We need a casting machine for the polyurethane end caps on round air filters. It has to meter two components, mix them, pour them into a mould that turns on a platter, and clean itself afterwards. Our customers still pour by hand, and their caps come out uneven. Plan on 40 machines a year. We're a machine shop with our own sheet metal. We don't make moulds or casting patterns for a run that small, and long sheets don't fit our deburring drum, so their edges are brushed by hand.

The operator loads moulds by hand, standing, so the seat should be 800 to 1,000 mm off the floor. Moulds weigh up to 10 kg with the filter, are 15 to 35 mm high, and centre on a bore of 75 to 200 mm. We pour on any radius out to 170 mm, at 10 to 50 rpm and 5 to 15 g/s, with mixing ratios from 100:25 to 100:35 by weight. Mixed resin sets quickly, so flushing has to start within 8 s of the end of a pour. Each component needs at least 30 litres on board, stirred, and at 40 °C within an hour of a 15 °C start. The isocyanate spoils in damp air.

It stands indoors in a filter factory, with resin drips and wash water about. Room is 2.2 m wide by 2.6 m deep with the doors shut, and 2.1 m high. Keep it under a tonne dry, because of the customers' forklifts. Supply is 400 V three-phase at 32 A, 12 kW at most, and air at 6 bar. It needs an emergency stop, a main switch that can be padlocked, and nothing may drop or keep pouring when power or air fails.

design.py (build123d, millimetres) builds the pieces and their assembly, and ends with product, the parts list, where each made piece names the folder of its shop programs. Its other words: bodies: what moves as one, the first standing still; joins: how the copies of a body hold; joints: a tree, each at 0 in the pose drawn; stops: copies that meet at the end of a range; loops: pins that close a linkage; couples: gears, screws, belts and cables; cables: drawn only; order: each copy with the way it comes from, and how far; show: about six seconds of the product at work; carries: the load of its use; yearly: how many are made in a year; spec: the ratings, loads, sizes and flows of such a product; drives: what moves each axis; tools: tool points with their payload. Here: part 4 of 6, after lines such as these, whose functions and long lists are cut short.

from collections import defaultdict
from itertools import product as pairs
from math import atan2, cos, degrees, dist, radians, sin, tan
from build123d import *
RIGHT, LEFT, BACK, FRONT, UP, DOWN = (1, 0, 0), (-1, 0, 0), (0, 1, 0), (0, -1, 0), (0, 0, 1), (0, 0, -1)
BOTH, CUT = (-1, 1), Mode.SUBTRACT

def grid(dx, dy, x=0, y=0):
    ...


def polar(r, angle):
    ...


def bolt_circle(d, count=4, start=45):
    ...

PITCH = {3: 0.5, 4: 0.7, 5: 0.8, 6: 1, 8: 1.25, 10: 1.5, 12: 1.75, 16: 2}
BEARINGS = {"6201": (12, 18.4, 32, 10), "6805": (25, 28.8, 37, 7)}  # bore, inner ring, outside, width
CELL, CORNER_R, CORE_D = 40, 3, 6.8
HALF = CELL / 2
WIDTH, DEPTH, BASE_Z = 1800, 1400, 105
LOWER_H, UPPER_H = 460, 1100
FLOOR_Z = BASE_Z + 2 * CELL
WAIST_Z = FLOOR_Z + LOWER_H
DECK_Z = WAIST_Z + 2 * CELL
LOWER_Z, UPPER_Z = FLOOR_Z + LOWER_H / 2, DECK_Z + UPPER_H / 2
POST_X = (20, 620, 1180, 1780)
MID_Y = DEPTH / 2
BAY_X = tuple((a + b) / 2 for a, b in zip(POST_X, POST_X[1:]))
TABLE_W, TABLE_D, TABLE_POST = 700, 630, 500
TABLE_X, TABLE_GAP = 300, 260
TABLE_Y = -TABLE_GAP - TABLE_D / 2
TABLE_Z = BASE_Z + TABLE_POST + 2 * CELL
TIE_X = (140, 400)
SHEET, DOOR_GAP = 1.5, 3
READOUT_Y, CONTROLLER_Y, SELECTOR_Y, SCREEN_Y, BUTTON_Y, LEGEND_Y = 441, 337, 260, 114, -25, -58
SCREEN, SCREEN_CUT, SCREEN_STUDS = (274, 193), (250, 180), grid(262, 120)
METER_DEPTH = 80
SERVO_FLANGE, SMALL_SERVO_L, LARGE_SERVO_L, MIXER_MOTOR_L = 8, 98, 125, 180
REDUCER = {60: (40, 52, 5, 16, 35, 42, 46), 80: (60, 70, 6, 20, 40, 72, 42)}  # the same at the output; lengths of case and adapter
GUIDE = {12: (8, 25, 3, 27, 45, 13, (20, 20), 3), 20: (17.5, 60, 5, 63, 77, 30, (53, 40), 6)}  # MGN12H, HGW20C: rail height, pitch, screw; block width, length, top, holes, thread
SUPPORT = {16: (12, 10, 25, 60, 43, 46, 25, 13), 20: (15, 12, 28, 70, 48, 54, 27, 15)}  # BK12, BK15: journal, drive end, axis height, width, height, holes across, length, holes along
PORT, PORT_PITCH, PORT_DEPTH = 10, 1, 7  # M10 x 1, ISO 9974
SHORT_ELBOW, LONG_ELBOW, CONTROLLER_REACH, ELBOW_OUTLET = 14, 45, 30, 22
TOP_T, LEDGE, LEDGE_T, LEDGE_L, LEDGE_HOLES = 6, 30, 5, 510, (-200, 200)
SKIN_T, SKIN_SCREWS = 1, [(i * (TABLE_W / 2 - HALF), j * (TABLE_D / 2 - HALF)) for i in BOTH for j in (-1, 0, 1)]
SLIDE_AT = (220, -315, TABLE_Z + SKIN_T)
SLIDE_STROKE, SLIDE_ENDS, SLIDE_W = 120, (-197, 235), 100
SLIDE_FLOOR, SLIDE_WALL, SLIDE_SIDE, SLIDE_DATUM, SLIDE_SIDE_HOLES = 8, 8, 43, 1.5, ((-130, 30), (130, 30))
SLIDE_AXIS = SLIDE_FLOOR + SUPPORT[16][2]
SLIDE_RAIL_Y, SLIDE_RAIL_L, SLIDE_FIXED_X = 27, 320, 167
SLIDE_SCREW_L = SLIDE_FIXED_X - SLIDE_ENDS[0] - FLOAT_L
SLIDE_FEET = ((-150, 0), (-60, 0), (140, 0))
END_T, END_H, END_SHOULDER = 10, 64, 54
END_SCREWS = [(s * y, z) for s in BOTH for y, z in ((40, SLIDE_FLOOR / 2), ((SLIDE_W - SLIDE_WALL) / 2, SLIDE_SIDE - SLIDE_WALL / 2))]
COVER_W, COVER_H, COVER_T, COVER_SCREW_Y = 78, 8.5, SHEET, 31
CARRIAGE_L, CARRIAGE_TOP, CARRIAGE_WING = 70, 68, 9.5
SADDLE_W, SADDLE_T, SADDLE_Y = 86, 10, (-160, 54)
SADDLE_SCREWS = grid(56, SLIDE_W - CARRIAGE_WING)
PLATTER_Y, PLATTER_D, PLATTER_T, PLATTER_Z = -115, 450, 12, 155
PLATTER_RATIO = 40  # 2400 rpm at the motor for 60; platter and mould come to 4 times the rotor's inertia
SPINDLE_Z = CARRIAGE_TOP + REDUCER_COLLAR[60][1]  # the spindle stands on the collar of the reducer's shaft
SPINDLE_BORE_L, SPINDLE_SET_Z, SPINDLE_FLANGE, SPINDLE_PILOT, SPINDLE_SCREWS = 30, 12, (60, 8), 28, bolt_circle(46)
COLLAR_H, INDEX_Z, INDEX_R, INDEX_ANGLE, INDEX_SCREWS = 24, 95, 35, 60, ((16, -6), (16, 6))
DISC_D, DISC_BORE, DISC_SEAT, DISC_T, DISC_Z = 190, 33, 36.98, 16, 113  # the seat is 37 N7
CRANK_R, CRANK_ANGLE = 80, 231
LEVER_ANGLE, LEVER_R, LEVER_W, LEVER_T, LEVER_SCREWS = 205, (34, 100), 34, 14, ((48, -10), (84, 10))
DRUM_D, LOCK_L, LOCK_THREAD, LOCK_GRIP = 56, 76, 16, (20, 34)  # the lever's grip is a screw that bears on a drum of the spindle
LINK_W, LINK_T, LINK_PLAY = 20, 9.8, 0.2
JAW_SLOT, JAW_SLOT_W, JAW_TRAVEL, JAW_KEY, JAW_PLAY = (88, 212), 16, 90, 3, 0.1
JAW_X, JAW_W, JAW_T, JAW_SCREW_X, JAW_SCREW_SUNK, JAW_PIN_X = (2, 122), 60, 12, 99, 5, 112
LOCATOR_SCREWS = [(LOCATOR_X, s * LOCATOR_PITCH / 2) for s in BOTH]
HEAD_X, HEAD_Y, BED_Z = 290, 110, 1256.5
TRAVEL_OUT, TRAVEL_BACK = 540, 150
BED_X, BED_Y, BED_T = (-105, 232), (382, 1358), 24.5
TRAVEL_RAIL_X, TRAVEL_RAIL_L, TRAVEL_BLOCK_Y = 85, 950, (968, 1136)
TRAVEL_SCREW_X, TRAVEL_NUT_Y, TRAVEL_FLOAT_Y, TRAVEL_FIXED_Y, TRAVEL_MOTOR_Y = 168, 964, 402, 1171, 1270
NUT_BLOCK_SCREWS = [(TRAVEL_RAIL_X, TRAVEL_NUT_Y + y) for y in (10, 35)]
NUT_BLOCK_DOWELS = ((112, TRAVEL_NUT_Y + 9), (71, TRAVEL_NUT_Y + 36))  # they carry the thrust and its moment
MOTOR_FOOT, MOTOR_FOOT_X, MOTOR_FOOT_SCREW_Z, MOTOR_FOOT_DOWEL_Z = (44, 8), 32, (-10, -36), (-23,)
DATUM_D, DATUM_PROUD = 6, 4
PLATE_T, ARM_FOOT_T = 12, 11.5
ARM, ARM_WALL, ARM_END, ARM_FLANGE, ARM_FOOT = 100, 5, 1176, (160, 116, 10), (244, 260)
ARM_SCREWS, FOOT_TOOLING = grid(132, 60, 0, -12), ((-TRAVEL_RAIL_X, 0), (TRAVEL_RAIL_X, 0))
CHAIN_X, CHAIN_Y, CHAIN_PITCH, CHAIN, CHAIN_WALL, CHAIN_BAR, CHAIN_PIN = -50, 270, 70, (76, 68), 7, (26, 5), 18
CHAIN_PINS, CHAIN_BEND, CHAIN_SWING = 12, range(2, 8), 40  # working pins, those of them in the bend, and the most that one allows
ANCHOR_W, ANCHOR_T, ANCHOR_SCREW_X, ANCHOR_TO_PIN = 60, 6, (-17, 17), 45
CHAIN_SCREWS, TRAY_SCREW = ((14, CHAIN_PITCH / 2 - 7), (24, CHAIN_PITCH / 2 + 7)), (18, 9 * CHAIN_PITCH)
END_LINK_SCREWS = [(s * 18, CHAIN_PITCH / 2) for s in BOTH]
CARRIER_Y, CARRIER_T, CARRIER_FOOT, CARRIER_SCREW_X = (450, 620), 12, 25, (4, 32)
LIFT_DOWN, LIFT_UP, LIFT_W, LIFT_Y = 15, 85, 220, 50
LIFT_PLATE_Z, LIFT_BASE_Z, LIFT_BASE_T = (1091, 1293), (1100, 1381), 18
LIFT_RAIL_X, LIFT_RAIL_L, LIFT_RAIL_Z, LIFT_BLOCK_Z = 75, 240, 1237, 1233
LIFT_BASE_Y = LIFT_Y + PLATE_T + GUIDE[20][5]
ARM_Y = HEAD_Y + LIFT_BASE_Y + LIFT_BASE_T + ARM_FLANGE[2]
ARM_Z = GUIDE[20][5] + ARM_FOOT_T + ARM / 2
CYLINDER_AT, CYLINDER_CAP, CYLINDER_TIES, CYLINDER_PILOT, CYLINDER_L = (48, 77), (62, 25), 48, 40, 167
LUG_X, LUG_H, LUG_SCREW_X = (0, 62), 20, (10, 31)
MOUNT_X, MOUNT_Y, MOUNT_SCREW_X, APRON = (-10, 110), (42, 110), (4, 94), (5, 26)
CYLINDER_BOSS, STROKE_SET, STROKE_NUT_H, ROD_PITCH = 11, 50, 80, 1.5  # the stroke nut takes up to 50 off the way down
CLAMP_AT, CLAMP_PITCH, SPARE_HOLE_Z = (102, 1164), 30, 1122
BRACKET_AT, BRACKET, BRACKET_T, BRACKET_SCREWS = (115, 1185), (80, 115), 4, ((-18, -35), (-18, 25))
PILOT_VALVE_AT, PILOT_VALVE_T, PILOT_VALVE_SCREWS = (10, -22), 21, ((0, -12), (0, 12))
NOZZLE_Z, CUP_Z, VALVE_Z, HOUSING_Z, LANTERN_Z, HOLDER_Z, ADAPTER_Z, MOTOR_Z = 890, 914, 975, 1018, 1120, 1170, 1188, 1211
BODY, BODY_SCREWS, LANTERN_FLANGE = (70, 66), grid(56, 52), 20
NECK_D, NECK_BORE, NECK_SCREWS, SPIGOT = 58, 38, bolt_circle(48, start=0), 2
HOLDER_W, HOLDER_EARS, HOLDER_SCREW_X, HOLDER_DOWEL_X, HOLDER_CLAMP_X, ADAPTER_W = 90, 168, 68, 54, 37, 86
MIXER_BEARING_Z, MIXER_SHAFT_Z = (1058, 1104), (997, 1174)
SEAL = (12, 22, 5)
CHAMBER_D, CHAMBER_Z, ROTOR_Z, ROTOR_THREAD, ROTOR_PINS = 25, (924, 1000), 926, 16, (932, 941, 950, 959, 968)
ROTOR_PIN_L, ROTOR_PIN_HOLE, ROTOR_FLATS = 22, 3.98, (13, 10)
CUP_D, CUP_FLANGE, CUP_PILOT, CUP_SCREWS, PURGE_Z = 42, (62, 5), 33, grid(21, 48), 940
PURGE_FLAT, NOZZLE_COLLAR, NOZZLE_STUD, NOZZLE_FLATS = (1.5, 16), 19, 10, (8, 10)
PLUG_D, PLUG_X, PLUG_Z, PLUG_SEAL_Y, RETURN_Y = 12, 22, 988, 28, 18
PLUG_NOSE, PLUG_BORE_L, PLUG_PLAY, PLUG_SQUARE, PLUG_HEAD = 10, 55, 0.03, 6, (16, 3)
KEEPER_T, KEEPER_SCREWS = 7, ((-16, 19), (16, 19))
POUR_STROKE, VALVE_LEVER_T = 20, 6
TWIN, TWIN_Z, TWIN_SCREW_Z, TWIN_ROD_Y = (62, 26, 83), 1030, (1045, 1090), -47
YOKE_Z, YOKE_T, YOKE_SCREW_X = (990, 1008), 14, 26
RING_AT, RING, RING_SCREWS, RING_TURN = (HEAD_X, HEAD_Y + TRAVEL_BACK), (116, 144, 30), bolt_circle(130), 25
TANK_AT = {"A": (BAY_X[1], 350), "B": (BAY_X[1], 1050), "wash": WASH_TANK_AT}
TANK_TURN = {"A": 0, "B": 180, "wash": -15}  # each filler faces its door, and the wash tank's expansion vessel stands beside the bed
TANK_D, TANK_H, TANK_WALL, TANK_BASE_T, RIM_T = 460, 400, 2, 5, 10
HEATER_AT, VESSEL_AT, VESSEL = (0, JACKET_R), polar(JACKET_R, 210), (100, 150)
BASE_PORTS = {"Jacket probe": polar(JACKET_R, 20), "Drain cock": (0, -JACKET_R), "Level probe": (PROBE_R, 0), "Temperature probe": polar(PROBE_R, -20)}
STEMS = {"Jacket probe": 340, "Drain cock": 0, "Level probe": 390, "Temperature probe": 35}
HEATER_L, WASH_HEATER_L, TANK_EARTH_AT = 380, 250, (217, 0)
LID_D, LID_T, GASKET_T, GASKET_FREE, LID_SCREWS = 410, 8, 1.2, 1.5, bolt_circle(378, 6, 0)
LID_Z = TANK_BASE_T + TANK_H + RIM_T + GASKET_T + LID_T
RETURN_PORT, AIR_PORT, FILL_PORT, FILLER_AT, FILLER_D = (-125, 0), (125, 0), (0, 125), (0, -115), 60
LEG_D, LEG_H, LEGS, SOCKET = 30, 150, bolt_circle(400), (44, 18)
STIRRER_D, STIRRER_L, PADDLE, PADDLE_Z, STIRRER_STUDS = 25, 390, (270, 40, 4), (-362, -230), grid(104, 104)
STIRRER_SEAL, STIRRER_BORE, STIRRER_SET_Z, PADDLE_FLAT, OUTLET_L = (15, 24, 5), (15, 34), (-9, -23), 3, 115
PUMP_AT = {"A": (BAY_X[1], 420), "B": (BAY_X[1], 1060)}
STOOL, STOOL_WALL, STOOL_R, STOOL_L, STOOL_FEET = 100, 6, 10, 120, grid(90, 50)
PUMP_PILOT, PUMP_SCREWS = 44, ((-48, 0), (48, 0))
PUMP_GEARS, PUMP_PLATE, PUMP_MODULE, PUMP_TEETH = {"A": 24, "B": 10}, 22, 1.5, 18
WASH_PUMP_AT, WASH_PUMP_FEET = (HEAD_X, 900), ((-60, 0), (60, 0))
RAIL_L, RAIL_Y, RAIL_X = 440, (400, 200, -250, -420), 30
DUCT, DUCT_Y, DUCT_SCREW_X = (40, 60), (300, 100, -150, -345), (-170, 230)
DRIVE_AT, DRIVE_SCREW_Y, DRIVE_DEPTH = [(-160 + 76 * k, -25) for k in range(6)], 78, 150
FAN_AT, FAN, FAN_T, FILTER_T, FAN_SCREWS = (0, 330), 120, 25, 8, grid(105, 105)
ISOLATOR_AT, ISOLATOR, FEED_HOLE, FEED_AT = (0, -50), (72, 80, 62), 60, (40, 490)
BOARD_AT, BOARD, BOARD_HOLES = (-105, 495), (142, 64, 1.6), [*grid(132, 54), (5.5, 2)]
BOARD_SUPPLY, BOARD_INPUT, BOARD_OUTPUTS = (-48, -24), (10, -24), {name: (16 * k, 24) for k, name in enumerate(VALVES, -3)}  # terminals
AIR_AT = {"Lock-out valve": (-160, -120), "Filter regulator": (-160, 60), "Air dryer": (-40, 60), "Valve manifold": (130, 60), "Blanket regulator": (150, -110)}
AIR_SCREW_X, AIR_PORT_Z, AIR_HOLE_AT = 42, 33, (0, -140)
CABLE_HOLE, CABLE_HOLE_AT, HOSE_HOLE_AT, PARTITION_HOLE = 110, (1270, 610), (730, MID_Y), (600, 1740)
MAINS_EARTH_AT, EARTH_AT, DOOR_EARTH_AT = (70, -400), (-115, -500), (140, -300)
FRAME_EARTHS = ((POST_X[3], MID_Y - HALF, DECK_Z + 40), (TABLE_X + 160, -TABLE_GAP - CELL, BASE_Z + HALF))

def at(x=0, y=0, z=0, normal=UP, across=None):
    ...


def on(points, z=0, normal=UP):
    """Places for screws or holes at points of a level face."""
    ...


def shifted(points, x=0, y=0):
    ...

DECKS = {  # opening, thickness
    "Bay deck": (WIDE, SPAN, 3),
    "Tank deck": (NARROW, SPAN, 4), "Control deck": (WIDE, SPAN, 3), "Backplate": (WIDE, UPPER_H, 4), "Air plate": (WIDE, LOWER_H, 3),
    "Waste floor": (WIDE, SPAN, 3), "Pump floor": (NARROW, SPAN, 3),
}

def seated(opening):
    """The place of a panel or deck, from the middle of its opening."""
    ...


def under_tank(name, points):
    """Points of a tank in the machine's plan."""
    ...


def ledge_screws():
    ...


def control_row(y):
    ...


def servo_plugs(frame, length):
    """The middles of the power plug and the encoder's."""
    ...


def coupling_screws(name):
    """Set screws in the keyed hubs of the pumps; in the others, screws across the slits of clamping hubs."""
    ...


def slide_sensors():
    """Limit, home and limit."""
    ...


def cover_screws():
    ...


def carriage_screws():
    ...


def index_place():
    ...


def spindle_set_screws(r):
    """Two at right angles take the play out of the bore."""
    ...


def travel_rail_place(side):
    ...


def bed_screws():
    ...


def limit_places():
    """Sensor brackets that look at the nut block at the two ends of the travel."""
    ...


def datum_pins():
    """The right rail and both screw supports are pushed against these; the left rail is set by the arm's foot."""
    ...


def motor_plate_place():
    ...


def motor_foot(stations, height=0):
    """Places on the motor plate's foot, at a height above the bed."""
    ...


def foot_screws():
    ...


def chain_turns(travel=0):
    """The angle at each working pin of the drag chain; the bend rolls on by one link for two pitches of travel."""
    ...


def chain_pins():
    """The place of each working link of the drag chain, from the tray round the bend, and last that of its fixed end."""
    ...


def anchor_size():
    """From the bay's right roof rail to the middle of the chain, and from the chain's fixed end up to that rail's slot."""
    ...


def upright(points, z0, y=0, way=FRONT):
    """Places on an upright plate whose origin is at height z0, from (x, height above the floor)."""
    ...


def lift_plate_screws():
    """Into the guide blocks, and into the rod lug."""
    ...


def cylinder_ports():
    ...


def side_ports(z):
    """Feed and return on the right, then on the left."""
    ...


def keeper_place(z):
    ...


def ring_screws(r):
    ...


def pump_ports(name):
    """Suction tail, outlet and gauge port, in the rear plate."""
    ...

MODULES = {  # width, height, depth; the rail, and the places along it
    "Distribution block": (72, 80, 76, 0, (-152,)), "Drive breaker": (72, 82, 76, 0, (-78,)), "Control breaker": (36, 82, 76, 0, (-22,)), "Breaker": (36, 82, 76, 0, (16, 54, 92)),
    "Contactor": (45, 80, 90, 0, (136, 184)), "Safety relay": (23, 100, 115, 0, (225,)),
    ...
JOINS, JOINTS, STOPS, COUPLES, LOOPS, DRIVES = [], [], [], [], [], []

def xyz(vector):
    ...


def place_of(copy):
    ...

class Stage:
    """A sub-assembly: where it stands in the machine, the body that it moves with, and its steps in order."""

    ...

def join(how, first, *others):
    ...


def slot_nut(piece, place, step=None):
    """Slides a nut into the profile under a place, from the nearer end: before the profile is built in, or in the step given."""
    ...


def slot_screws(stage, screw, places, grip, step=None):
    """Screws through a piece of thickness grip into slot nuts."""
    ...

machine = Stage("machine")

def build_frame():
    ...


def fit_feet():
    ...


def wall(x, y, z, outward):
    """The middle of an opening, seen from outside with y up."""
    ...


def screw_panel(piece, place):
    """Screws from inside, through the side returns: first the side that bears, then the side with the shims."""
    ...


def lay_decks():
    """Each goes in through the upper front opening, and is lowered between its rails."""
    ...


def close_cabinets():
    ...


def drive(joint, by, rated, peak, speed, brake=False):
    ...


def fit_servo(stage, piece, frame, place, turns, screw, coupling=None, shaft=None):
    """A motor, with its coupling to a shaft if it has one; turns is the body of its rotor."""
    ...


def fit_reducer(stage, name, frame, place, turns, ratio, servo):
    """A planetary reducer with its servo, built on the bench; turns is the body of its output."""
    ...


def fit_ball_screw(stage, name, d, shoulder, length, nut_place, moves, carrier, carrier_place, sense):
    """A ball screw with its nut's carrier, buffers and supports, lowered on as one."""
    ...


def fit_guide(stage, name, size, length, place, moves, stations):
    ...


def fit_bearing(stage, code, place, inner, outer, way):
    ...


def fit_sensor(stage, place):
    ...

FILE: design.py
def build_chuck(slide):
    chuck = slide.aside("chuck", Pos(0, PLATTER_Y), "platter")
    spindle = chuck.put("Spindle", at(z=SPINDLE_Z))
    hub = chuck.aside("chuck disc", at(z=DISC_Z), "chuck disc")
    disc = hub.put("Chuck disc")
    for z in (BEARINGS["6805"][3], 0):
        inner, outer = fit_bearing(hub, "6805", at(z=z), "platter", "chuck disc", DOWN)
        join("press", spindle, inner)
        join("press", disc, outer)
    lever = hub.at(Rot(Z=LEVER_ANGLE) * at(z=DISC_T))
    lever.put("Chuck lever")
    lever.many("Cap screw M5x20", on(LEVER_SCREWS, LEVER_T - 5.5))
    chuck.take(hub, DOWN, 80)
    grip = chuck.at(Rot(Z=LEVER_ANGLE) * at(DRUM_D / 2, 0, DISC_Z + DISC_T + LEVER_T / 2, RIGHT), "chuck lock")
    locked = {"holds_by": [grip.put("Chuck lock", travel=LOCK_L), spindle], "after": {"chuck lock": 180}}
    grip.joint("chuck lock", "screw", "chuck disc", (0, 0, LOCK_THREAD), UP, pitch=PITCH[6], range=[0, 180])
    STOPS.append({"joint": "chuck lock", "at": 0, "between": locked["holds_by"]})
    chuck.put("Index collar", Rot(Z=INDEX_ANGLE) * at(z=DISC_Z - COLLAR_H), DOWN)
    chuck.put("Cap screw M5x12", Rot(Z=INDEX_ANGLE) * at(12.5 + 12, 0, INDEX_Z, RIGHT))
    chuck.joint("chuck disc", "hinge", "platter", (0, 0, DISC_Z), UP, **locked)

    pin, top, low = polar(CRANK_R, CRANK_ANGLE), PLATTER_Z + PLATTER_T, DISC_Z + DISC_T
    halves = [(side, chuck.at(Rot(Z=turn), side + " jaw")) for side, turn in (("right", 0), ("left", 180))]
    sliders = {}
    for side, half in halves:
        half.put("Chuck link", Pos(*pin, low + LINK_PLAY / 2) * Rot(Z=degrees(atan2(-pin[1], JAW_PIN_X - pin[0]))), body=side + " link")
        half.put("Shoulder screw", at(*pin, low + LINK_T + LINK_PLAY), body="chuck disc")
        sliders[side] = half.put("Jaw slider", at(z=PLATTER_Z))
        half.put("Shoulder screw", at(JAW_PIN_X, 0, low, DOWN))
        half.joint(side + " link", "hinge", "chuck disc", (*pin, low + LINK_T / 2), UP)
        LOOPS.append({"between": [side + " link", half.body], "at": half.point(JAW_PIN_X, 0, low + LINK_T / 2), "axis": list(UP)})
    platter = chuck.put("Platter", at(z=PLATTER_Z))
    chuck.many("Cap screw M5x16", on(SPINDLE_SCREWS, top - 5.5))
    for side, half in halves:
        bench = half.aside(half.body, at(z=top))
        bench.put("Jaw")
        bench.put("Locator", at(z=JAW_T))
        bench.many("Cap screw M5x20", on(LOCATOR_SCREWS, 5.5, DOWN))
        half.take(bench, UP, 60)
        half.put("Button screw M8x25", at(JAW_SCREW_X, 0, top + JAW_T - JAW_SCREW_SUNK))
        half.joint(half.body, "slide", "platter", (JAW_SCREW_X, 0, top), RIGHT, range=[0, JAW_TRAVEL], after=locked["after"])
        STOPS.extend({"joint": half.body, "at": end, "between": [sliders[side], platter]} for end in (0, JAW_TRAVEL))
    return chuck


def build_table():
    table = machine.at(Pos(TABLE_X, TABLE_Y, TABLE_Z))
    for s in BOTH:
        ledge = at(s * (TABLE_W / 2 - CELL), 0, -TOP_T, (0, -s, 0), (-s, 0, 0))
        table.put("Table ledge", ledge, UP)
        slot_screws(table, "Button screw M8x16", [ledge * at(LEDGE_T, HALF - TOP_T, 0.8 * z, RIGHT) for z in LEDGE_HOLES], LEDGE_T)
    table.put("Table top")
    table.many("Sunk screw M5x12", on(ledge_screws()))
    table.put("Table skin")
    slot_screws(table, "Button screw M6x10", on(SKIN_SCREWS, SKIN_T), SKIN_T)

    slide = machine.at(Pos(*SLIDE_AT))
    left, right = SLIDE_ENDS
    slide.put("Slide base")
    slide.many("Button screw M6x16", on(SLIDE_FEET, SLIDE_FLOOR))
    for s in BOTH:
        fit_guide(slide, "Slide", 12, SLIDE_RAIL_L, at(0, s * SLIDE_RAIL_Y, SLIDE_FLOOR), "slide", (0,))
    fit_ball_screw(slide, "Slide", 16, at(SLIDE_FIXED_X, 0, SLIDE_AXIS, RIGHT), SLIDE_SCREW_L, at(-CARRIAGE_L / 2, 0, SLIDE_AXIS, LEFT, FRONT), "slide", "Slide carriage", Location(), 1)
    slide.many("Cap screw M3x30", on(carriage_screws(), SLIDE_AXIS + 15), body="slide")
    slide.many("Proximity switch", slide_sensors(), travel=15)
    slide.put("Slide end", at(left, 0, 0, LEFT, FRONT), travel=25)
    slide.put("Slide motor plate", at(right, 0, 0, RIGHT))
    slide.many("Cap screw M4x20", [at(x, y, z, way) for x, way in ((left - END_T, LEFT), (right + END_T, RIGHT)) for y, z in END_SCREWS], travel=25)
    motor = fit_servo(slide, "Small servo", 60, at(right + END_T, 0, SLIDE_AXIS, LEFT, FRONT), "slide screw", "Cap screw M5x16", "Slide coupling", "Slide screw-1")
    slide.put("Slide cover", at(z=END_H))
    slide.many("Cap screw M3x8", on(cover_screws(), END_H + COVER_T))
    slide.joint("slide", "slide", "frame", (0, 0, SLIDE_AXIS), RIGHT, range=[-SLIDE_STROKE, SLIDE_STROKE])
    drive("slide", motor, 720, 2150, 170)

    saddle = slide.aside("saddle", at(z=CARRIAGE_TOP), "slide")
    saddle.put("Saddle")
    gear, motor = fit_reducer(saddle, "Platter reducer", 60, at(0, PLATTER_Y), "platter", PLATTER_RATIO, "Small servo")
    saddle.take(gear, DOWN, 60)
    saddle.many("Cap screw M5x12", on(shifted(bolt_circle(REDUCER[60][1]), 0, PLATTER_Y), SADDLE_T - 5))
    fit_sensor(saddle, index_place() * at(z=SADDLE_T))
    slide.take(saddle, UP, 220)
    slide.many("Cap screw M5x16", on(SADDLE_SCREWS, CARRIAGE_TOP + SADDLE_T - 5), body="slide")
    slide.take(build_chuck(slide), UP, 100)
    slide.many("Set screw M5x6", [Pos(0, PLATTER_Y, SPINDLE_Z) * p for p in spindle_set_screws(REDUCER[60][3] / 2 + 6)], body="platter")
    drive("platter", motor, 40, 64, 360)  # the drive limits the torque to what the reducer bears


def weld_tank(name, z, feet):
    """Base, walls, rim and sockets are TIG welded; then the gasket goes on."""
    tank, top = Stage("tank " + name, at(*TANK_AT[name], z) * Rot(Z=TANK_TURN[name])), TANK_BASE_T + TANK_H
    base = tank.put("Tank base")
    join("weld", base, *tank.many("Tank socket", on([(0, 0), HEATER_AT], 0, DOWN)))
    join("weld", base, *tank.many(feet, on(LEGS, 0, DOWN)))
    walls = [tank.put(piece, at(z=TANK_BASE_T), travel=450) for piece in ("Tank liner", "Tank jacket")]
    rim = tank.put("Tank rim", at(z=top))
    for wall_copy in walls + [tank.put("Tank shell", at(z=TANK_BASE_T), travel=450)]:
        join("weld", wall_copy, base, rim)
    join("weld", rim, tank.put("Tank earth stud", at(*TANK_EARTH_AT, top + RIM_T)))
    join("weld", rim, *tank.many("Lid stud", on(LID_SCREWS, top + RIM_T)))
    tank.put("Tank foam", at(z=TANK_BASE_T), in_place="poured")  # once all welds are made and passivated
    tank.put("Lid gasket", at(z=top + RIM_T + (GASKET_T - GASKET_FREE) / 2))  # the lid squeezes it by a fifth
    return tank


def equip_tank(tank, heater, length):
    """What is screwed into a tank, and changed, where it stands. Heater and probes come up through the deck."""
    standing, drop = machine.at(tank.origin), tank.origin.position.Z - WAIST_Z + 5
    standing.put("Expansion vessel", at(*VESSEL_AT, LID_Z - LID_T - GASKET_T), travel=30)
    standing.put(heater, at(*HEATER_AT, -SOCKET[1], DOWN), travel=length - SOCKET[1] + drop)
    for piece, port in BASE_PORTS.items():
        standing.put(piece, at(*port, 0, DOWN), travel=max(STEMS[piece], PORT_DEPTH) + drop)


def build_tank(letter):
    tank, turns = weld_tank(letter, DECK_Z + LEG_H, "Tank leg"), "stirrer " + letter
    top = tank.aside("lid " + letter, at(z=LID_Z))
    lid = top.put("Tank lid", at(z=-LID_T))
    join("weld", lid, *top.many("Weld stud", on(STIRRER_STUDS)))
    join("press", lid, top.put("Stirrer seal", at(z=-SPIGOT - STIRRER_SEAL[2])))
    motor = top.unit({"Stirrer motor": "frame", "Stirrer output": turns})
    top.many("Nut M8", on(STIRRER_STUDS, 8))
    stirrer = top.aside(turns, at(z=-LID_T - 1), turns)
    join("weld", stirrer.put("Stirrer shaft"), *stirrer.many("Paddle", [at(STIRRER_D / 2 - PADDLE_FLAT, 0, z, RIGHT) for z in PADDLE_Z]))
    top.take(stirrer, DOWN, 60)
    top.many("Set screw M5x6", [at(STIRRER_D / 2, 0, z - LID_T - 1, RIGHT) for z in STIRRER_SET_Z], body=turns)
    top.many("Short elbow", [at(*RETURN_PORT, 0, UP, LEFT), at(*AIR_PORT)])
    top.joint(turns, "hinge", "frame", (0, 0, 0), UP)
    drive(turns, motor, 15, 20, 320)
    tank.take(top, UP, 450)
    tank.many("Nut M8", on(LID_SCREWS, LID_Z))
    join("press", lid, tank.put("Filler bung", at(*FILLER_AT, LID_Z)))
    tank.put("Outlet valve", at(0, 0, -SOCKET[1], DOWN, FRONT))
    machine.take(tank, UP, 1200)
    machine.many("Cap screw M8x20", on(under_tank(letter, LEGS), DECK_Z - DECKS["Tank deck"][2], DOWN), travel=120)
    equip_tank(tank, "Heater", HEATER_L)


def build_pump(letter):
    turns, piece = "pump " + letter, "Pump " + letter
    unit = Stage("pump set " + letter, at(*PUMP_AT[letter], FLOOR_Z + STOOL / 2))
    stool = unit.put("Pump stool")
    seat, face = at(0, STOOL / 2, 0, FRONT, UP), at(0, -STOOL / 2, 0, BACK, LEFT)
    tip = Pos(0, 0, REDUCER[80][4])
    gear, motor = fit_reducer(unit, "Pump reducer", 80, seat, turns, 15, "Large servo")
    gear.put("Pump coupling", tip, body=turns)
    gear.put("Set screw M5x8", tip * coupling_screws("Pump coupling")[0], body=turns)
    unit.take(gear, BACK, 100)
    unit.many("Cap screw M6x14", [seat * p for p in on(bolt_circle(REDUCER[80][1]), STOOL_WALL)], travel=130)
    _, shaft, idler = unit.unit({piece: "frame", piece + " shaft": turns, piece + " idler": turns + " idler"}, face, FRONT, 80)
    unit.many("Cap screw M6x16", [face * p for p in on(PUMP_SCREWS, -10, DOWN)], travel=22)
    unit.put("Set screw M5x8", seat * tip * coupling_screws("Pump coupling")[1], body=turns)
    join("press", stool, *unit.many("Tube plug", [at(s * STOOL_L / 2, 0, 0, (s, 0, 0)) for s in BOTH]))
    unit.put("Short elbow", face * pump_ports(letter)[1])
    unit.put("Pressure sensor", face * pump_ports(letter)[2])
    unit.joint(turns + " idler", "hinge", "frame", (0, -STOOL, -PUMP_MODULE * PUMP_TEETH), FRONT)
    COUPLES.append({"follows": turns + " idler", "drive": turns, "ratio": -1, "between": [idler, shaft]})
    drive(turns, motor, 33, 100, 900)
    machine.take(unit, FRONT if letter == "A" else BACK, MID_Y + 100)
    machine.many("Button screw M6x10", on(shifted(STOOL_FEET, *PUMP_AT[letter]), FLOOR_Z - DECKS["Pump floor"][2], DOWN))


def build_wash():
    tank = weld_tank("wash", DECK_Z, "Weld stud")
    tank.put("Wash lid", at(z=LID_Z - LID_T))
    tank.many("Nut M8", on(LID_SCREWS, LID_Z))
    tank.many("Short elbow", [at(*FILL_PORT, LID_Z, UP, BACK), at(*AIR_PORT, LID_Z)])
    machine.take(tank, UP, SOCKET[1] + 0.5)
    machine.via((0, 1000, 0))
    below = machine.at(tank.origin)
    below.many("Nut M8", on(LEGS, -DECKS["Bay deck"][2], DOWN), travel=120)
    below.put("Outlet valve", at(0, 0, -SOCKET[1], DOWN), travel=120)
    equip_tank(tank, "Wash heater", WASH_HEATER_L)
    machine.put("Wash pump", at(*WASH_PUMP_AT, FLOOR_Z))
    feet = shifted(WASH_PUMP_FEET, *WASH_PUMP_AT)
    machine.many("Cap screw M5x16", on(feet, FLOOR_Z + 6))
    machine.many("Nut M5", on(feet, FLOOR_Z - DECKS["Waste floor"][2], DOWN))
    join("rests", "Waste floor-1", machine.put("Waste pail", at(*RING_AT, FLOOR_Z), FRONT, travel=20))
    drain = machine.at(at(*RING_AT, DECK_Z) * Rot(Z=RING_TURN))
    drain.put("Waste ring")
    drain.many("Cap screw M5x10", on(RING_SCREWS, -DECKS["Bay deck"][2], DOWN), travel=120)
    drain.put("Funnel", travel=170)
    drain.many("Cap screw M6x25", ring_screws((RING[0] - 1) / 2 + 25), travel=30)


def build_head(lift):
    head = lift.aside("head", body="lift")
    body = head.put("Valve body", at(z=VALVE_Z))
    for k in (2, 1):
        join("press", body, head.put("Shaft seal", at(z=HOUSING_Z - SPIGOT - k * SEAL[2])))
    head.put("Bearing housing", at(z=HOUSING_Z))
    spindle = head.aside("mixer shaft", body="mixer")
    shaft = spindle.put("Mixer shaft", at(z=MIXER_SHAFT_Z[0]))
    for z, way in zip(MIXER_BEARING_Z, (DOWN, UP)):
        join("press", shaft, fit_bearing(spindle, "6201", at(z=z), "mixer", "lift", way)[0])
        if way == DOWN:
            spindle.put("Bearing spacer", at(z=z + BEARINGS["6201"][3]), body="lift", travel=120)
    head.take(spindle, UP, 150)
    lantern = head.put("Lantern", at(z=LANTERN_Z))
    head.many("Cap screw M6x130", on(BODY_SCREWS, LANTERN_Z + LANTERN_FLANGE), travel=140)
    head.put("Motor adapter", at(z=ADAPTER_Z))
    head.many("Cap screw M4x20", on(NECK_SCREWS, MOTOR_Z - 9))
    drive("mixer", fit_servo(head, "Mixer motor", 80, at(z=MOTOR_Z, normal=DOWN), "mixer", "Cap screw M6x20", "Motor coupling", shaft), 2.4, 7.1, 30000)  # rated to 3000 rpm, then 750 W
    head.joint("mixer", "hinge", "lift", (0, 0, MIXER_BEARING_Z[1]), DOWN)  # clockwise from above, which tightens the rotor on its thread

    rotor = head.aside("mixer rotor", body="mixer")
    join("press", rotor.put("Mixer rotor", at(z=ROTOR_Z)), *rotor.many("Rotor pin", [Rot(Z=90 * (k % 2)) * at(-ROTOR_PIN_L / 2, 0, z, RIGHT) for k, z in enumerate(ROTOR_PINS)]))
    head.take(rotor, DOWN, 60)
    head.put("O-ring 27x1.5", at(z=VALVE_Z + SPIGOT - 0.6), DOWN)
    head.put("Mixing cup", at(z=CUP_Z), DOWN, travel=80)
    head.many("Cap screw M4x10", on(CUP_SCREWS, VALVE_Z - CUP_FLANGE[1], DOWN))
    head.put("Nozzle", at(z=NOZZLE_Z), DOWN)
    head.put("Purge elbow", at(0, PURGE_FLAT[0] - CUP_D / 2, PURGE_Z, FRONT))

    throw, face = POUR_STROKE / 2, BODY[1] / 2 + 0.05
    for letter, s in (("A", 1), ("B", -1)):
        turns = "valve " + letter
        plug = head.aside("plug " + letter, at(s * PLUG_X, 0, PLUG_Z, BACK, (s, 0, 0)), turns)
        plug.put("Valve plug")
        for ring, end in (("O-ring 9x1.5", 1), ("O-ring 7x1.5", -1)):
            plug.put(ring, at(z=end * PLUG_SEAL_Y), DOWN, travel=80)
        head.take(plug, BACK, 90)
        lever = head.aside("lever " + letter, at(s * PLUG_X, -face - VALVE_LEVER_T / 2, PLUG_Z, (0, -s, 0), (s, 0, 0)), turns)
        join("press", lever.put("Valve lever"), lever.put("Dowel 5x20", at(-throw, throw, s * (0.3 - VALVE_LEVER_T / 2), (0, 0, s))))
        head.take(lever, FRONT, 40)
        head.put("Set screw M3x6", at(s * (PLUG_X + (PLUG_SQUARE - PLUG_PLAY) / 2 + 6), -face - VALVE_LEVER_T / 2, PLUG_Z, (s, 0, 0)), body=turns)
        head.joint(turns, "hinge", "lift", (s * PLUG_X, 0, PLUG_Z), (0, -s, 0))
        LOOPS.append({"between": ["pour", turns], "type": "slot", "at": head.point(s * (PLUG_X - throw), TWIN_ROD_Y, PLUG_Z + throw), "axis": list(BACK), "along": list(RIGHT)})
    actuator = head.aside("pour actuator", at(0, TWIN_ROD_Y))
    cylinder = actuator.unit({"Pour cylinder": "lift", "Pour rods": "pour"}, at(z=TWIN_Z))
    actuator.put("Yoke", at(z=YOKE_Z[0]), DOWN, "pour")
    actuator.many("Cap screw M4x25", on([(s * YOKE_SCREW_X, 0) for s in BOTH], YOKE_Z[0], DOWN), body="pour")
    head.take(actuator, FRONT, 60)
    head.many("Cap screw M4x30", [at(0, 4.5 - BODY[1] / 2 - TWIN[1], z, FRONT) for z in TWIN_SCREW_Z])
    head.joint("pour", "slide", "lift", (0, TWIN_ROD_Y, TWIN_Z), DOWN, range=[0, POUR_STROKE])
    drive("pour", cylinder, 280, 370, 200)
    head.put("Plug keeper", keeper_place(PLUG_Z))
    head.many("Cap screw M5x16", [keeper_place(PLUG_Z) * p for p in on(KEEPER_SCREWS, KEEPER_T)])
    head.many("Long elbow", side_ports(PLUG_Z)[::2])
    head.many("Return throttle", side_ports(PLUG_Z)[1::2])
    head.unit({"Wash valve": "lift", "Wash valve coil": "lift"}, at(0, BODY[1] / 2, PLUG_Z, BACK))
    return head, lantern


def build_travel():
    ledge = at(HEAD_X, DEPTH - CELL, BED_Z - BED_T, RIGHT, FRONT)
    machine.put("Bed ledge", ledge, FRONT)
    slot_screws(machine, "Button screw M8x16", [ledge * at(LEDGE_T, HALF, s * 80, RIGHT) for s in BOTH], LEDGE_T)
    bed = Stage("travel axis", at(HEAD_X, 0, BED_Z))
    plate = motor_plate_place()
    pins = on(datum_pins(), DATUM_PROUD - 20) + [plate * p for p in motor_foot(MOTOR_FOOT_DOWEL_Z, MOTOR_FOOT[1] - 20)]
    join("press", bed.put("Travel bed", at(0, MID_Y)), *bed.many("Dowel 6x20", pins))
    bed.put("Travel motor plate", plate, UP)
    bed.many("Cap screw M6x20", [plate * p for p in motor_foot(MOTOR_FOOT_SCREW_Z, MOTOR_FOOT[1])])
    for s in BOTH:
        rail = travel_rail_place(s)
        fit_guide(bed, "Travel", 20, TRAVEL_RAIL_L, rail, "travel", [y - rail.position.Y for y in TRAVEL_BLOCK_Y])
    for place in limit_places():
        fit_sensor(bed, place)
    arm = bed.aside("arm weldment", body="travel")
    join("weld", arm.put("Arm", at(0, ARM_Y, ARM_Z)), arm.put("Arm foot", at(0, sum(TRAVEL_BLOCK_Y) / 2, GUIDE[20][5]), DOWN), arm.put("Arm flange", at(0, ARM_Y, ARM_Z, FRONT)))  # MIG
    bed.take(arm, UP, 100)
    foot, axis = GUIDE[20][5] + ARM_FOOT_T, SUPPORT[20][2]
    bed.many("Cap screw M6x14", on(foot_screws(), foot - 6.5), body="travel")
    join("press", "Arm foot-1", *bed.many("Dowel 8x20", on(NUT_BLOCK_DOWELS, foot - 9), body="travel"))
    fit_ball_screw(bed, "Travel", 20, at(TRAVEL_SCREW_X, TRAVEL_FIXED_Y, axis, BACK, LEFT), TRAVEL_FIXED_Y - TRAVEL_FLOAT_Y, at(TRAVEL_SCREW_X, TRAVEL_NUT_Y, axis, FRONT),
                   "travel", "Nut block", at(TRAVEL_SCREW_X, TRAVEL_NUT_Y, axis), -1)
    bed.many("Cap screw M8x20", on(NUT_BLOCK_SCREWS, foot + PLATE_T), body="travel")
    drive("travel", fit_servo(bed, "Large servo", 80, at(TRAVEL_SCREW_X, TRAVEL_MOTOR_Y, axis, FRONT), "travel screw", "Cap screw M6x16", "Motor coupling", "Travel screw-1"), 1350, 4000, 170)
    bed.joint("travel", "slide", "frame", (0, TRAVEL_NUT_Y, axis), FRONT, range=[-TRAVEL_BACK, TRAVEL_OUT])
    machine.take(bed, FRONT, DEPTH)
    middle, rear = bed_screws()
    top = machine.at(bed.origin)
    slot_screws(top, "Button screw M8x35", on(middle), BED_T)
    top.via((0, 0, 250))
    top.many("Cap screw M8x40", on(rear))
    top.many("Nut M8", on(rear, -BED_T - LEDGE_T, DOWN))
    back = top.at(at(z=ARM_Z + ARM / 2), "travel")
    back.many("Hose carrier", [at(0, y + CARRIER_T / 2, 0, FRONT) for y in CARRIER_Y], UP)
    back.many("Cap screw M5x30", on(pairs(CARRIER_SCREW_X, CARRIER_Y), CARRIER_FOOT))


def build_chain():
    """The drag chain runs back along the arm, bends up, and comes forward to its anchor under the roof."""
    tray = machine.at(at(HEAD_X + CHAIN_X, CHAIN_Y, BED_Z + ARM_Z + ARM / 2), "travel")
    tray.put("Chain tray")
    *pins, end = chain_pins()
    anchor = machine.at(at(POST_X[1] - HALF, end.position.Y - ANCHOR_TO_PIN, end.position.Z + CHAIN[1] / 2, UP, BACK))
    anchor.put("Chain anchor", way=BACK)
    slot_screws(anchor, "Button screw M8x16", [at(x, ANCHOR_T, anchor_size()[1], BACK) for x in ANCHOR_SCREW_X], ANCHOR_T)
    tray.put("Drag chain", at(z=SHEET + CHAIN[1] / 2))
    before = tray.body
    for k, (pin, turn) in enumerate(zip(pins, chain_turns()), 1):  # each link's cheeks are sprung over the pins of the one before
        machine.put("Chain link", pin, body=f"chain {k}", in_place="opened")
        machine.joint(f"chain {k}", "hinge", before, pin.position, RIGHT, range=[-turn, CHAIN_SWING - turn], limp=True)
        before = f"chain {k}"
    machine.put("Chain end", end, in_place="opened")
    LOOPS.append({"between": [before, "frame"], "at": xyz(end.position), "axis": list(RIGHT)})
    tray.put("Button screw M5x10", at(*TRAY_SCREW, SHEET), travel=90)
    tray.many("Button screw M5x12", on(CHAIN_SCREWS, SHEET + CHAIN_BAR[1]), travel=90)
    machine.many("Cap screw M5x20", [end * p for p in on(END_LINK_SCREWS, CHAIN_BAR[1] - CHAIN[1] / 2)], travel=90)
    machine.many("Nut M5", [end * p for p in on(END_LINK_SCREWS, -ANCHOR_T - CHAIN[1] / 2, DOWN)])


def build_lift():
    lift = machine.at(at(HEAD_X, HEAD_Y), "travel")
    base = lift.aside("lift unit")
    base.put("Lift base", at(0, LIFT_BASE_Y, LIFT_BASE_Z[0]))
    for s in BOTH:
        fit_guide(base, "Lift", 20, LIFT_RAIL_L, at(s * LIFT_RAIL_X, LIFT_BASE_Y, LIFT_RAIL_Z, FRONT, UP), "lift", (LIFT_BLOCK_Z - LIFT_RAIL_Z,))
    air = base.aside("lift actuator")
    seat = at(*CYLINDER_AT, LIFT_BASE_Z[1] + PLATE_T)
    air.put("Cylinder mount", at(z=LIFT_BASE_Z[1]))
    caps, _, rod = air.unit({"Lift cylinder": "travel", "Lift barrel": "travel", "Lift rod": "lift"}, seat, travel=150)
    air.many("Cap screw M6x16", on(grid(CYLINDER_TIES, CYLINDER_TIES, *CYLINDER_AT), LIFT_BASE_Z[1] + 6.5, DOWN))
    air.many("Speed controller", [seat * p for p in cylinder_ports()])
    stop, turn = air.at(seat * at(z=CYLINDER_L + CYLINDER_BOSS), "pour height"), 360 / ROD_PITCH
    stop.put("Stroke nut", travel=100)
    stop.joint("pour height", "screw", "lift", (0, 0, STROKE_NUT_H - 15), UP, pitch=ROD_PITCH, range=[(LIFT_DOWN - STROKE_SET) * turn, LIFT_DOWN * turn], after={"lift": LIFT_UP})
    air.put("Rod nut", at(*CYLINDER_AT, LIFT_PLATE_Z[1]), DOWN, "lift")
    air.put("Rod lug", at(0, LIFT_Y + PLATE_T, LIFT_PLATE_Z[1] - LUG_H), DOWN, "lift")
    base.take(air, UP, 150)
    base.many("Cap screw M6x25", on([(x, LIFT_BASE_Y + LIFT_BASE_T / 2) for x in MOUNT_SCREW_X], LIFT_BASE_Z[1] + PLATE_T))
    plate = base.put("Lift plate", at(0, LIFT_Y, LIFT_PLATE_Z[0]), FRONT, "lift")
    base.many("Cap screw M6x16", upright(sum(lift_plate_screws(), []), 0, LIFT_Y + 6.5), body="lift")
    clamp = at(CLAMP_AT[0], LIFT_Y, CLAMP_AT[1], FRONT)
    base.put("Hose clamp", clamp, body="lift")
    base.many("Cap screw M5x16", [clamp * at(0, s * CLAMP_PITCH / 2, PLATE_T - 5.5) for s in BOTH], body="lift")
    bracket = base.at(at(BRACKET_AT[0], LIFT_BASE_Y + LIFT_BASE_T, BRACKET_AT[1], FRONT))
    bracket.put("Valve bracket", way=DOWN)
    bracket.many("Button screw M5x10", on(BRACKET_SCREWS, -BRACKET_T, DOWN))
    bracket.put("Pilot valve", at(*PILOT_VALVE_AT))
    bracket.many("Cap screw M4x25", on(shifted(PILOT_VALVE_SCREWS, *PILOT_VALVE_AT), PILOT_VALVE_T))
    lift.take(base, FRONT, 300)
    lift.many("Cap screw M8x25", upright(shifted(ARM_SCREWS, 0, BED_Z + ARM_Z), 0, ARM_Y - HEAD_Y, BACK))
    lift.joint("lift", "slide", "travel", (*CYLINDER_AT, LIFT_BLOCK_Z), UP, range=[-LIFT_DOWN, LIFT_UP], after={"pour height": LIFT_DOWN * turn})
    drive("lift", [caps, rod], 690, 990, 100)  # at 6 bar; with its valve at rest, the two pilot checks hold it where it is

    slide, ears = lift.at(body="lift"), (HOLDER_Z + ADAPTER_Z) / 2
    join("press", plate, *slide.many("Dowel 6x20", [at(s * HOLDER_DOWEL_X, LIFT_Y + 10, ears, FRONT) for s in BOTH]))
    holder = slide.put("Head holder", at(z=HOLDER_Z), FRONT)
    slide.many("Cap screw M8x25", [at(s * HOLDER_SCREW_X, LIFT_Y - PLATE_T, ears, FRONT) for s in BOTH])
    head, lantern = build_head(lift)
    slide.take(head, FRONT, 200)
    cap = slide.put("Holder cap", at(z=HOLDER_Z), FRONT)
    slide.many("Cap screw M6x50", [at(s * HOLDER_CLAMP_X, 6.5 - HOLDER_W / 2, ears, FRONT) for s in BOTH])
    slide.put("Set screw M5x16", at(0, 0.02 - HOLDER_W / 2, ears, FRONT))
    join("clamp", lantern, holder, cap)


def build_electrics():
    plate = Stage("backplate", seated(wall(BAY_X[2], MID_Y - HALF, UPPER_Z, FRONT)))
    join("snap", plate.put("Backplate"), plate.put("Small grommet", at(*FEED_AT)))
    rails = plate.many("Mounting rail", on([(RAIL_X, y) for y in RAIL_Y]))
    plate.many("Button screw M4x6", on(pairs(DUCT_SCREW_X, RAIL_Y), 1))
    plate.many("Wire duct", on([(RAIL_X, y) for y in DUCT_Y]))
    plate.many("Button screw M4x6", on(pairs(DUCT_SCREW_X, DUCT_Y), 2))
    for name, (*_, row, xs) in MODULES.items():
        join("snap", rails[row], *plate.many(name, on([(x, RAIL_Y[row]) for x in xs])))
    plate.many("Servo drive", on(DRIVE_AT))
    plate.many("Cap screw M4x8", on([(x, y + s * DRIVE_SCREW_Y) for x, y in DRIVE_AT for s in BOTH], 4), travel=170)
    plate.put("Earth screw", at(*EARTH_AT))
    plate.put("Nut M6", at(*EARTH_AT, -DECKS["Backplate"][2], DOWN))
    plate.many("Board spacer", on(shifted(BOARD_HOLES, *BOARD_AT)))
    plate.put("Valve board", at(*BOARD_AT, 10))
    plate.many("Cap screw M3x8", on(shifted(BOARD_HOLES, *BOARD_AT), 10 + BOARD[2]))
    machine.take(plate, UP, UPPER_H + 100)
    screw_panel("Backplate", plate.origin)
    for spot in FRAME_EARTHS:
        slot_nut("Slot nut M6", at(*spot, FRONT))
        machine.put("Earth screw", at(*spot, FRONT), travel=25)

    air = Stage("air plate", seated(wall(BAY_X[2], MID_Y - HALF, LOWER_Z, FRONT)))
    join("snap", air.put("Air plate"), air.put("Grommet", at(*AIR_HOLE_AT)))
    for piece, (x, y) in AIR_AT.items():
        air.put(piece, at(x, y))
        ears = [(x + s * AIR_SCREW_X, y) for s in BOTH]
        air.many("Cap screw M5x16", on(ears, 6))
        air.many("Nut M5", on(ears, -DECKS["Air plate"][2], DOWN))
    machine.take(air, FRONT, 200)
    screw_panel("Air plate", air.origin)

def fit_controls(leaf):
    sheet = "Control door-1"
    join("weld", sheet, leaf.put("Earth stud", at(*DOOR_EARTH_AT, -SHEET, DOWN)))
    for piece, y in (("Readout", READOUT_Y), ("Controller", CONTROLLER_Y)):
        for place in on(control_row(y)):
            join("snap", sheet, leaf.unit({piece: leaf.body, piece + " window": leaf.body}, place, travel=120)[0])
    leaf.unit({"Touch screen": leaf.body, "Screen foil": leaf.body, "Screen glass": leaf.body}, at(0, SCREEN_Y))
    leaf.many("Nut M4", on(shifted(SCREEN_STUDS, 0, SCREEN_Y), -SHEET, DOWN))
    buttons = control_row(SELECTOR_Y) + control_row(BUTTON_Y)
    for piece, place in zip(("Selector", "Selector", "Selector", "Stop button", "Push button", "Selector"), on(buttons)):
        leaf.put(piece, place)
    leaf.many("Panel nut M22", on(buttons, -SHEET, DOWN))
    join("glue", sheet, *leaf.many("Legend plate", on(control_row(LEGEND_Y))))


build_frame()
lay_decks()
fit_feet()
for component in "AB":
    build_tank(component)
    build_pump(component)
build_wash()
build_travel()
build_lift()
build_chain()
build_electrics()
build_table()
close_cabinets()


# ---------------------------------------------------------------- Cables and hoses

CABLES, LANES, LANE_PITCH = [], defaultdict(int), 9
MAINS, POWER, MOTOR = (14, "black rubber"), (8, "black rubber"), (7, "black rubber")  # 5 x 4; 2.5 mm2 cores; 4 x 0.75 or 3 x 1
SIGNAL, SENSOR, EARTH = (5, "dark grey plastic"), (4, "black plastic"), (4, "green plastic")
RESIN, WIDE_RESIN, SUCTION = [(d, "#d8d8dc plastic") for d in (10, 14, 20)]  # braided PTFE hose, bores 7, 12 and 16
AIR, PILOT_AIR = (6, "black plastic"), (6, "#b8c0d0 plastic")


def course(d, way, soft=False):
    """way: the corners of a run, and among them the name of the body that carries those that follow. A soft one hangs in wide bends."""
    body, corners = "frame", []
    for item in way:
        if isinstance(item, str):
            body = item
        else:
            corners.append((body, Vector(*item)))
    legs = [b - a for (_, a), (_, b) in zip(corners, corners[1:])]
    room = [leg.length * (0.9 if k in (0, len(legs) - 1) else 0.5) for k, leg in enumerate(legs)]
    knots = [(*corners[0], legs[0])]
    for k, (body, corner) in enumerate(corners[1:-1]):
        cut = min(room[k], room[k + 1], 300 if soft else 6 * d)
        knots += [(body, corner - legs[k].normalized() * cut, legs[k]), (body, corner + legs[k + 1].normalized() * cut, legs[k + 1])]
    knots = [knot for knot, following in zip(knots, knots[1:] + [corners[-1]]) if knot is knots[0] or (knot[1] - following[1]).length > d / 4] + [(*corners[-1], legs[-1])]
    return [[body, xyz(spot), xyz(leg.normalized())] for body, spot, leg in knots]


def cable(kind, *way):
    CABLES.append({"d": kind[0], "finish": kind[1], "through": course(kind[0], way)})


def lane(trunk, columns=5, rows=5):
    """The next free place in a bundle."""
    LANES[trunk] += 1
    row, column = divmod(LANES[trunk] - 1, columns)
    return (column - (columns - 1) / 2) * LANE_PITCH, (row % rows - (rows - 1) / 2) * LANE_PITCH


def spots(copy, *points):
    return [(place_of(copy) * Pos(*point)).position for point in points]


def leaving(copy, point, way, lead):
    """A terminal in the copy's coordinates, and the first corner beyond it."""
    return spots(copy, point, Vector(point) + Vector(way) * lead)


def elbow_end(copy, reach, lead):
    return leaving(copy, (ELBOW_OUTLET, 0, reach), RIGHT, lead)


def terminal(copy, side, k=0):
    """Terminal k of a device on the backplate, in its upper (1) or lower (-1) row."""
    piece = copy.rpartition("-")[0]
    if piece == "Servo drive":
        return spots(copy, (28 * k - 14, 45 * side, DRIVE_DEPTH + 8))[0]
    w, h, depth = MODULES[piece][:3]
    count = w // 18
    return spots(copy, ((k % count - (count - 1) / 2) * 18, side * (h / 2 - 7), depth - 4))[0]


def board_terminal(point):
    return spots("Valve board-1", (*point, BOARD[2]))[0]


def jumper(kind, start, end, way=FRONT, body="frame"):
    """A bridge between two terminals that face the same way."""
    way = Vector(way)
    crown = max(start.dot(way), end.dot(way)) + 5 * kind[0]
    cable(kind, body, start, *[p + way * (crown - p.dot(way)) for p in (start, end)], end)


def into_duct(start, row, lanes=None):
    """From a terminal over into a wire duct."""
    across, deep = lanes or lane(row, 3)
    z, y = UPPER_Z + DUCT_Y[row] + across, MID_Y - HALF - DUCT[1] / 2 - deep
    return [start, (start.X, start.Y - 34, start.Z), (start.X, start.Y - 34, z), (start.X, y, z)]


def along_duct(kind, start, end, row):
    lanes = lane(row, 3)
    cable(kind, *into_duct(start, row, lanes), *into_duct(end, row, lanes)[::-1])


def to_riser(start, row, x):
    way = into_duct(start, row)
    return [*way, (x, *way[-1][1:])]


def between_ducts(kind, start, first, end, second):
    x = POST_X[2] + 50 + lane("riser", 3)[0]
    cable(kind, *to_riser(start, first, x), *to_riser(end, second, x)[::-1])


def downward(start, row, z):
    """Down through the deck to a height."""
    x, y = shifted([lane("deck", 5, 7)], *CABLE_HOLE_AT)[0]
    return [*to_riser(start, row, x - 30), (x, y, DECK_Z + 60), (x, y, z)]


def leftward(start, row, x):
    """Through the partition, as far as x."""
    dy, dz = lane("partition")
    (y, z), riser = shifted([(dy, dz)], *PARTITION_HOLE)[0], POST_X[2] + 66 + dz / 2
    if row is None:
        return [start, (start.X, y, start.Z), (riser, y, z), (x, y, z)]
    return [*to_riser(start, row, riser), (riser, y, z), (x, y, z)]


def servo_leads(number):
    """Kind, terminal and duct of a drive's power and encoder cables."""
    return [(kind, terminal(f"Servo drive-{number}", -1, k), 2) for k, kind in enumerate((MOTOR, SIGNAL))]


def plc_input():
    LANES["PLC"] += 1
    return terminal("PLC-1", -1, LANES["PLC"] - 1), 1


def analogue_input():
    LANES["analogue"] += 1
    return terminal("Analogue module-1", -1, LANES["analogue"]), 1


def wire_mains():
    """From the gland over the main switch to the backplate. The earth core goes to its stud, and not through the switch."""
    gland, hole = place_of("Mains gland-1").position, place_of("Small grommet-1").position
    line, load = [leaving("Isolator-1", (0, s * (10 - ISOLATOR[1] / 2), ISOLATOR[2]), UP, 110) for s in BOTH]
    stud = leaving("Earth stud-1", (0, 0, 12), UP, 110)
    cable(MAINS, (gland.X, DEPTH + 260, 7), (gland.X, DEPTH + 110, 7), (gland.X, DEPTH + 110, gland.Z), (gland.X, line[1].Y, gland.Z), *line[::-1])
    jumper(EARTH, *spots("Mains gland-1", (0, 0, -14)), stud[0])
    for kind, start, x, end in ((MAINS, load, -10, terminal("Distribution block-1", 1, 1)), (EARTH, stud, 5, terminal("Terminal strip-1", 1, 1)),
                                (SIGNAL, leaving("Fan-1", (0, 0, FAN_T), UP, 110), 15, terminal("Fuse block-1", -1, 4))):
        cable(kind, *start, hole + Vector(x, 150, 0), hole + Vector(x, -210, 0), (end.X, hole.Y - 210, end.Z), end)


def wire_cabinet():
    # Drives: three phases and neutral as far as their terminals, then one phase to each pair
    jumper(MAINS, terminal("Distribution block-1", -1), terminal("Drive breaker-1", 1, 3))
    jumper(MAINS, terminal("Drive breaker-1", -1, 1), terminal("Contactor-1", 1))
    jumper(MAINS, terminal("Contactor-1", -1), terminal("Contactor-2", 1, 1))
    start, end = terminal("Contactor-2", -1, 1), terminal("Drive terminals-1", -1, 1)
    cable(MAINS, start, *[(p.X, MID_Y - 250, p.Z) for p in (start, end)], end)
    for k in range(3):
        jumper(POWER, terminal("Drive terminals-1", 1, k), terminal(f"Servo drive-{2 * k + 1}", 1))
        jumper(POWER, terminal(f"Servo drive-{2 * k + 1}", 1), terminal(f"Servo drive-{2 * k + 2}", 1))
    along_duct(POWER, terminal("Drive terminals-1", 1, 3), terminal("Stirrer relay-1", 1), 2)
    along_duct(POWER, terminal("Drive terminals-1", 1, 3), terminal("Stirrer relay-2", 1), 2)
    jumper(EARTH, terminal("Drive terminals-1", -1, 3), terminal("Terminal strip-1", 1, 15))
    jumper(SIGNAL, terminal("PLC-1", -1, 8), terminal("Servo drive-4", 1, 1))
    for k in range(1, 6):
        jumper(SIGNAL, terminal(f"Servo drive-{k}", 1, 1), terminal(f"Servo drive-{k + 1}", 1, 1))

    # Heat
    for k in range(3):
        jumper(POWER, terminal("Distribution block-1", -1, k + 1), terminal(f"Breaker-{k + 1}", 1))
        between_ducts(POWER, terminal(f"Breaker-{k + 1}", -1), 0, terminal("Heater contactor-1", 1, k), 2)
        jumper(POWER, terminal("Heater contactor-1", -1, k), terminal(f"Heater relay-{k + 1}", 1))
        jumper(SENSOR, terminal(f"Heater relay-{k + 1}", -1, 1), terminal("Terminal strip-1", 1, 3 * k))

    # 24 V, each branch behind its fuse
    jumper(POWER, terminal("Distribution block-1", -1, 3), terminal("Control breaker-1", 1))
    jumper(MOTOR, terminal("Control breaker-1", -1), terminal("Power supply-1", 1))
    along_duct(POWER, terminal("Power supply-1", 1, 2), terminal("Fuse block-1", 1), 0)
    for k, device in enumerate(("PLC-1", "Analogue module-1", "Safety relay-1")):
        jumper(SIGNAL, terminal("Fuse block-1", -1, k), terminal(device, -1 if k == 2 else 1))
    between_ducts(SIGNAL, terminal("Fuse block-1", -1, 3), 1, terminal("Terminal strip-1", 1, 13), 3)

    # Stop circuit and outputs
    for k in (1, 2):
        jumper(SIGNAL, terminal("Safety relay-1", 1), terminal(f"Contactor-{k}", 1, 2 - k))
        between_ducts(SENSOR, terminal("PLC-1", 1, 2 * k + 1), 0, terminal(f"Stirrer relay-{k}", 1), 2)
    between_ducts(SIGNAL, terminal("Safety relay-1", -1), 0, terminal("Heater contactor-1", 1, 2), 2)
    jumper(SIGNAL, terminal("Safety relay-1", -1), terminal("PLC-1", 1, 7))
    jumper(SIGNAL, terminal("Safety relay-1", 1), board_terminal(BOARD_SUPPLY))
    jumper(MOTOR, terminal("PLC-1", 1, 2), board_terminal(BOARD_INPUT))


def wire_door():
    """Each loom hangs in a loop beside the hinges, long enough for the door's whole swing."""
    door, hinge = "control door", WIDTH - 90
    backs = {piece: [spots(f"{piece}-{k}", (0, 0, -METER_DEPTH))[0] for k in (1, 2, 3)] for piece in ("Readout", "Controller")}
    backs["Selector"] = [spots(f"Selector-{k}", (0, 0, -45))[0] for k in (1, 2, 3)]
    backs["Screen"] = spots("Touch screen-1", (80, 0, -42))
    backs.update({copy: spots(copy, (0, 0, -45)) for copy in ("Selector-4", "Push button-1", "Stop button-1")})
    backs["Earth"] = spots("Earth stud-2", (0, 0, 12))
    backs["24 V"] = [backs[name][-1] for name in ("Readout", "Controller", "Screen")]
    for controller, selector in zip(backs["Controller"], backs["Selector"]):
        jumper(SENSOR, controller, selector, BACK, door)
    ends = [("Analogue module-1", 1, 2, 0), ("Terminal strip-1", 1, 12, 3), ("Terminal strip-1", 1, 14, 3), ("PLC-1", 1, 6, 0), ("PLC-1", 1, 4, 0),
            ("Safety relay-1", -1, 0, 0), ("Safety relay-1", -1, 0, 0), ("Terminal strip-1", 1, 15, 3), ("Terminal strip-1", 1, 13, 3)]
    for k, ((name, row), (*end, duct)) in enumerate(zip(backs.items(), ends)):
        for a, b in zip(row, row[1:]):
            jumper(SIGNAL, a, b, BACK, door)
        last, y, low, back = row[-1], 130 - 7 * k, DECK_Z + 25 + 6 * k, 230 + 6 * k
        way = to_riser(terminal(*end), duct, WIDTH - 48)
        cable(EARTH if name == "Earth" else SIGNAL, door, last, (last.X, y, last.Z), (hinge, y, last.Z), (hinge, y, low), "frame", (WIDTH - 48, back, low),
              (WIDTH - 48, back, way[-1][2]), *way[::-1])


def under_floor(start, row):
    """Under the cabinet, as far as behind the table; and the x where it ends."""
    way = downward(start, row, BASE_Z - 8)
    x = TIE_X[1] - 70 + lane("table", 9)[0]
    return [*way, (x, way[-1][1], BASE_Z - 8)], x


def wire_table():
    gap, low, hub = 22 - TABLE_GAP, BASE_Z - 8, SLIDE_AT[1] + PLATTER_Y
    for (kind, start, row), plug in zip(servo_leads(3), servo_plugs(60, SMALL_SERVO_L)):
        way, x = under_floor(start, row)
        cable(kind, *way, (x, gap, low), (x, gap, TABLE_Z - 40), *leaving("Small servo-1", Vector(plug) - Vector(9, 0, 0), LEFT, 56)[::-1])
    for k in (3, 4, 5):
        way, x = under_floor(*plc_input())
        end = leaving(f"Proximity switch-{k}", (0, 0, 24.5), UP, 18)
        cable(SENSOR, *way, (x, end[1].Y, low), (x, end[1].Y, 500), (end[1].X, end[1].Y, TABLE_Z - 40), *end[::-1])
    for (kind, start, row), plug in zip(servo_leads(4), servo_plugs(60, SMALL_SERVO_L)):
        way, x = under_floor(start, row)
        end = leaving("Small servo-2", Vector(plug) + Vector(0, 7, 0), BACK, 50 + 4 * kind[0])
        cable(kind, *way, (x, hub - 300, low), (x, hub - 300, 400), "slide", (end[1].X, hub - 120, end[1].Z), *end[::-1])
    way, x = under_floor(*plc_input())
    slot, high = (SLIDE_AT[0] - 33, hub + 22), TABLE_Z + INDEX_Z
    cable(SENSOR, *way, (x, hub - 300, low), (x, hub - 300, 400), "slide", (*slot, 520), (*slot, TABLE_Z + 22), (slot[0] - 22, hub + 48, TABLE_Z + 50),
          (slot[0] - 22, hub + 60, high), (SLIDE_AT[0] + 5, hub + 95, high), *leaving("Proximity switch-6", (0, 0, 24.5), UP, 22)[::-1])


def over_to(kind, start, row, end):
    """Under the roof to above the corner before a terminal, then down."""
    x, y, _ = end[-1]
    way = leftward(start, row, 1100)
    _, lane_y, z = way[-1]
    cable(kind, *way, *[(x, lane_y, z - 60)] * (abs(y - lane_y) > HALF), (x, y, z - 60), *end[::-1])


def up_to(kind, start, row, copy, high):
    """Under the decks, then up to the head of a heater or probe in a tank's base."""
    way, (end,) = downward(start, row, 590), spots(copy, (0, 0, high))
    cable(kind, *way, (1120, *way[-1][1:]), *[(560, *way[-1][1:])] * (end.X < POST_X[1]), (end.X, end.Y, 590), end)
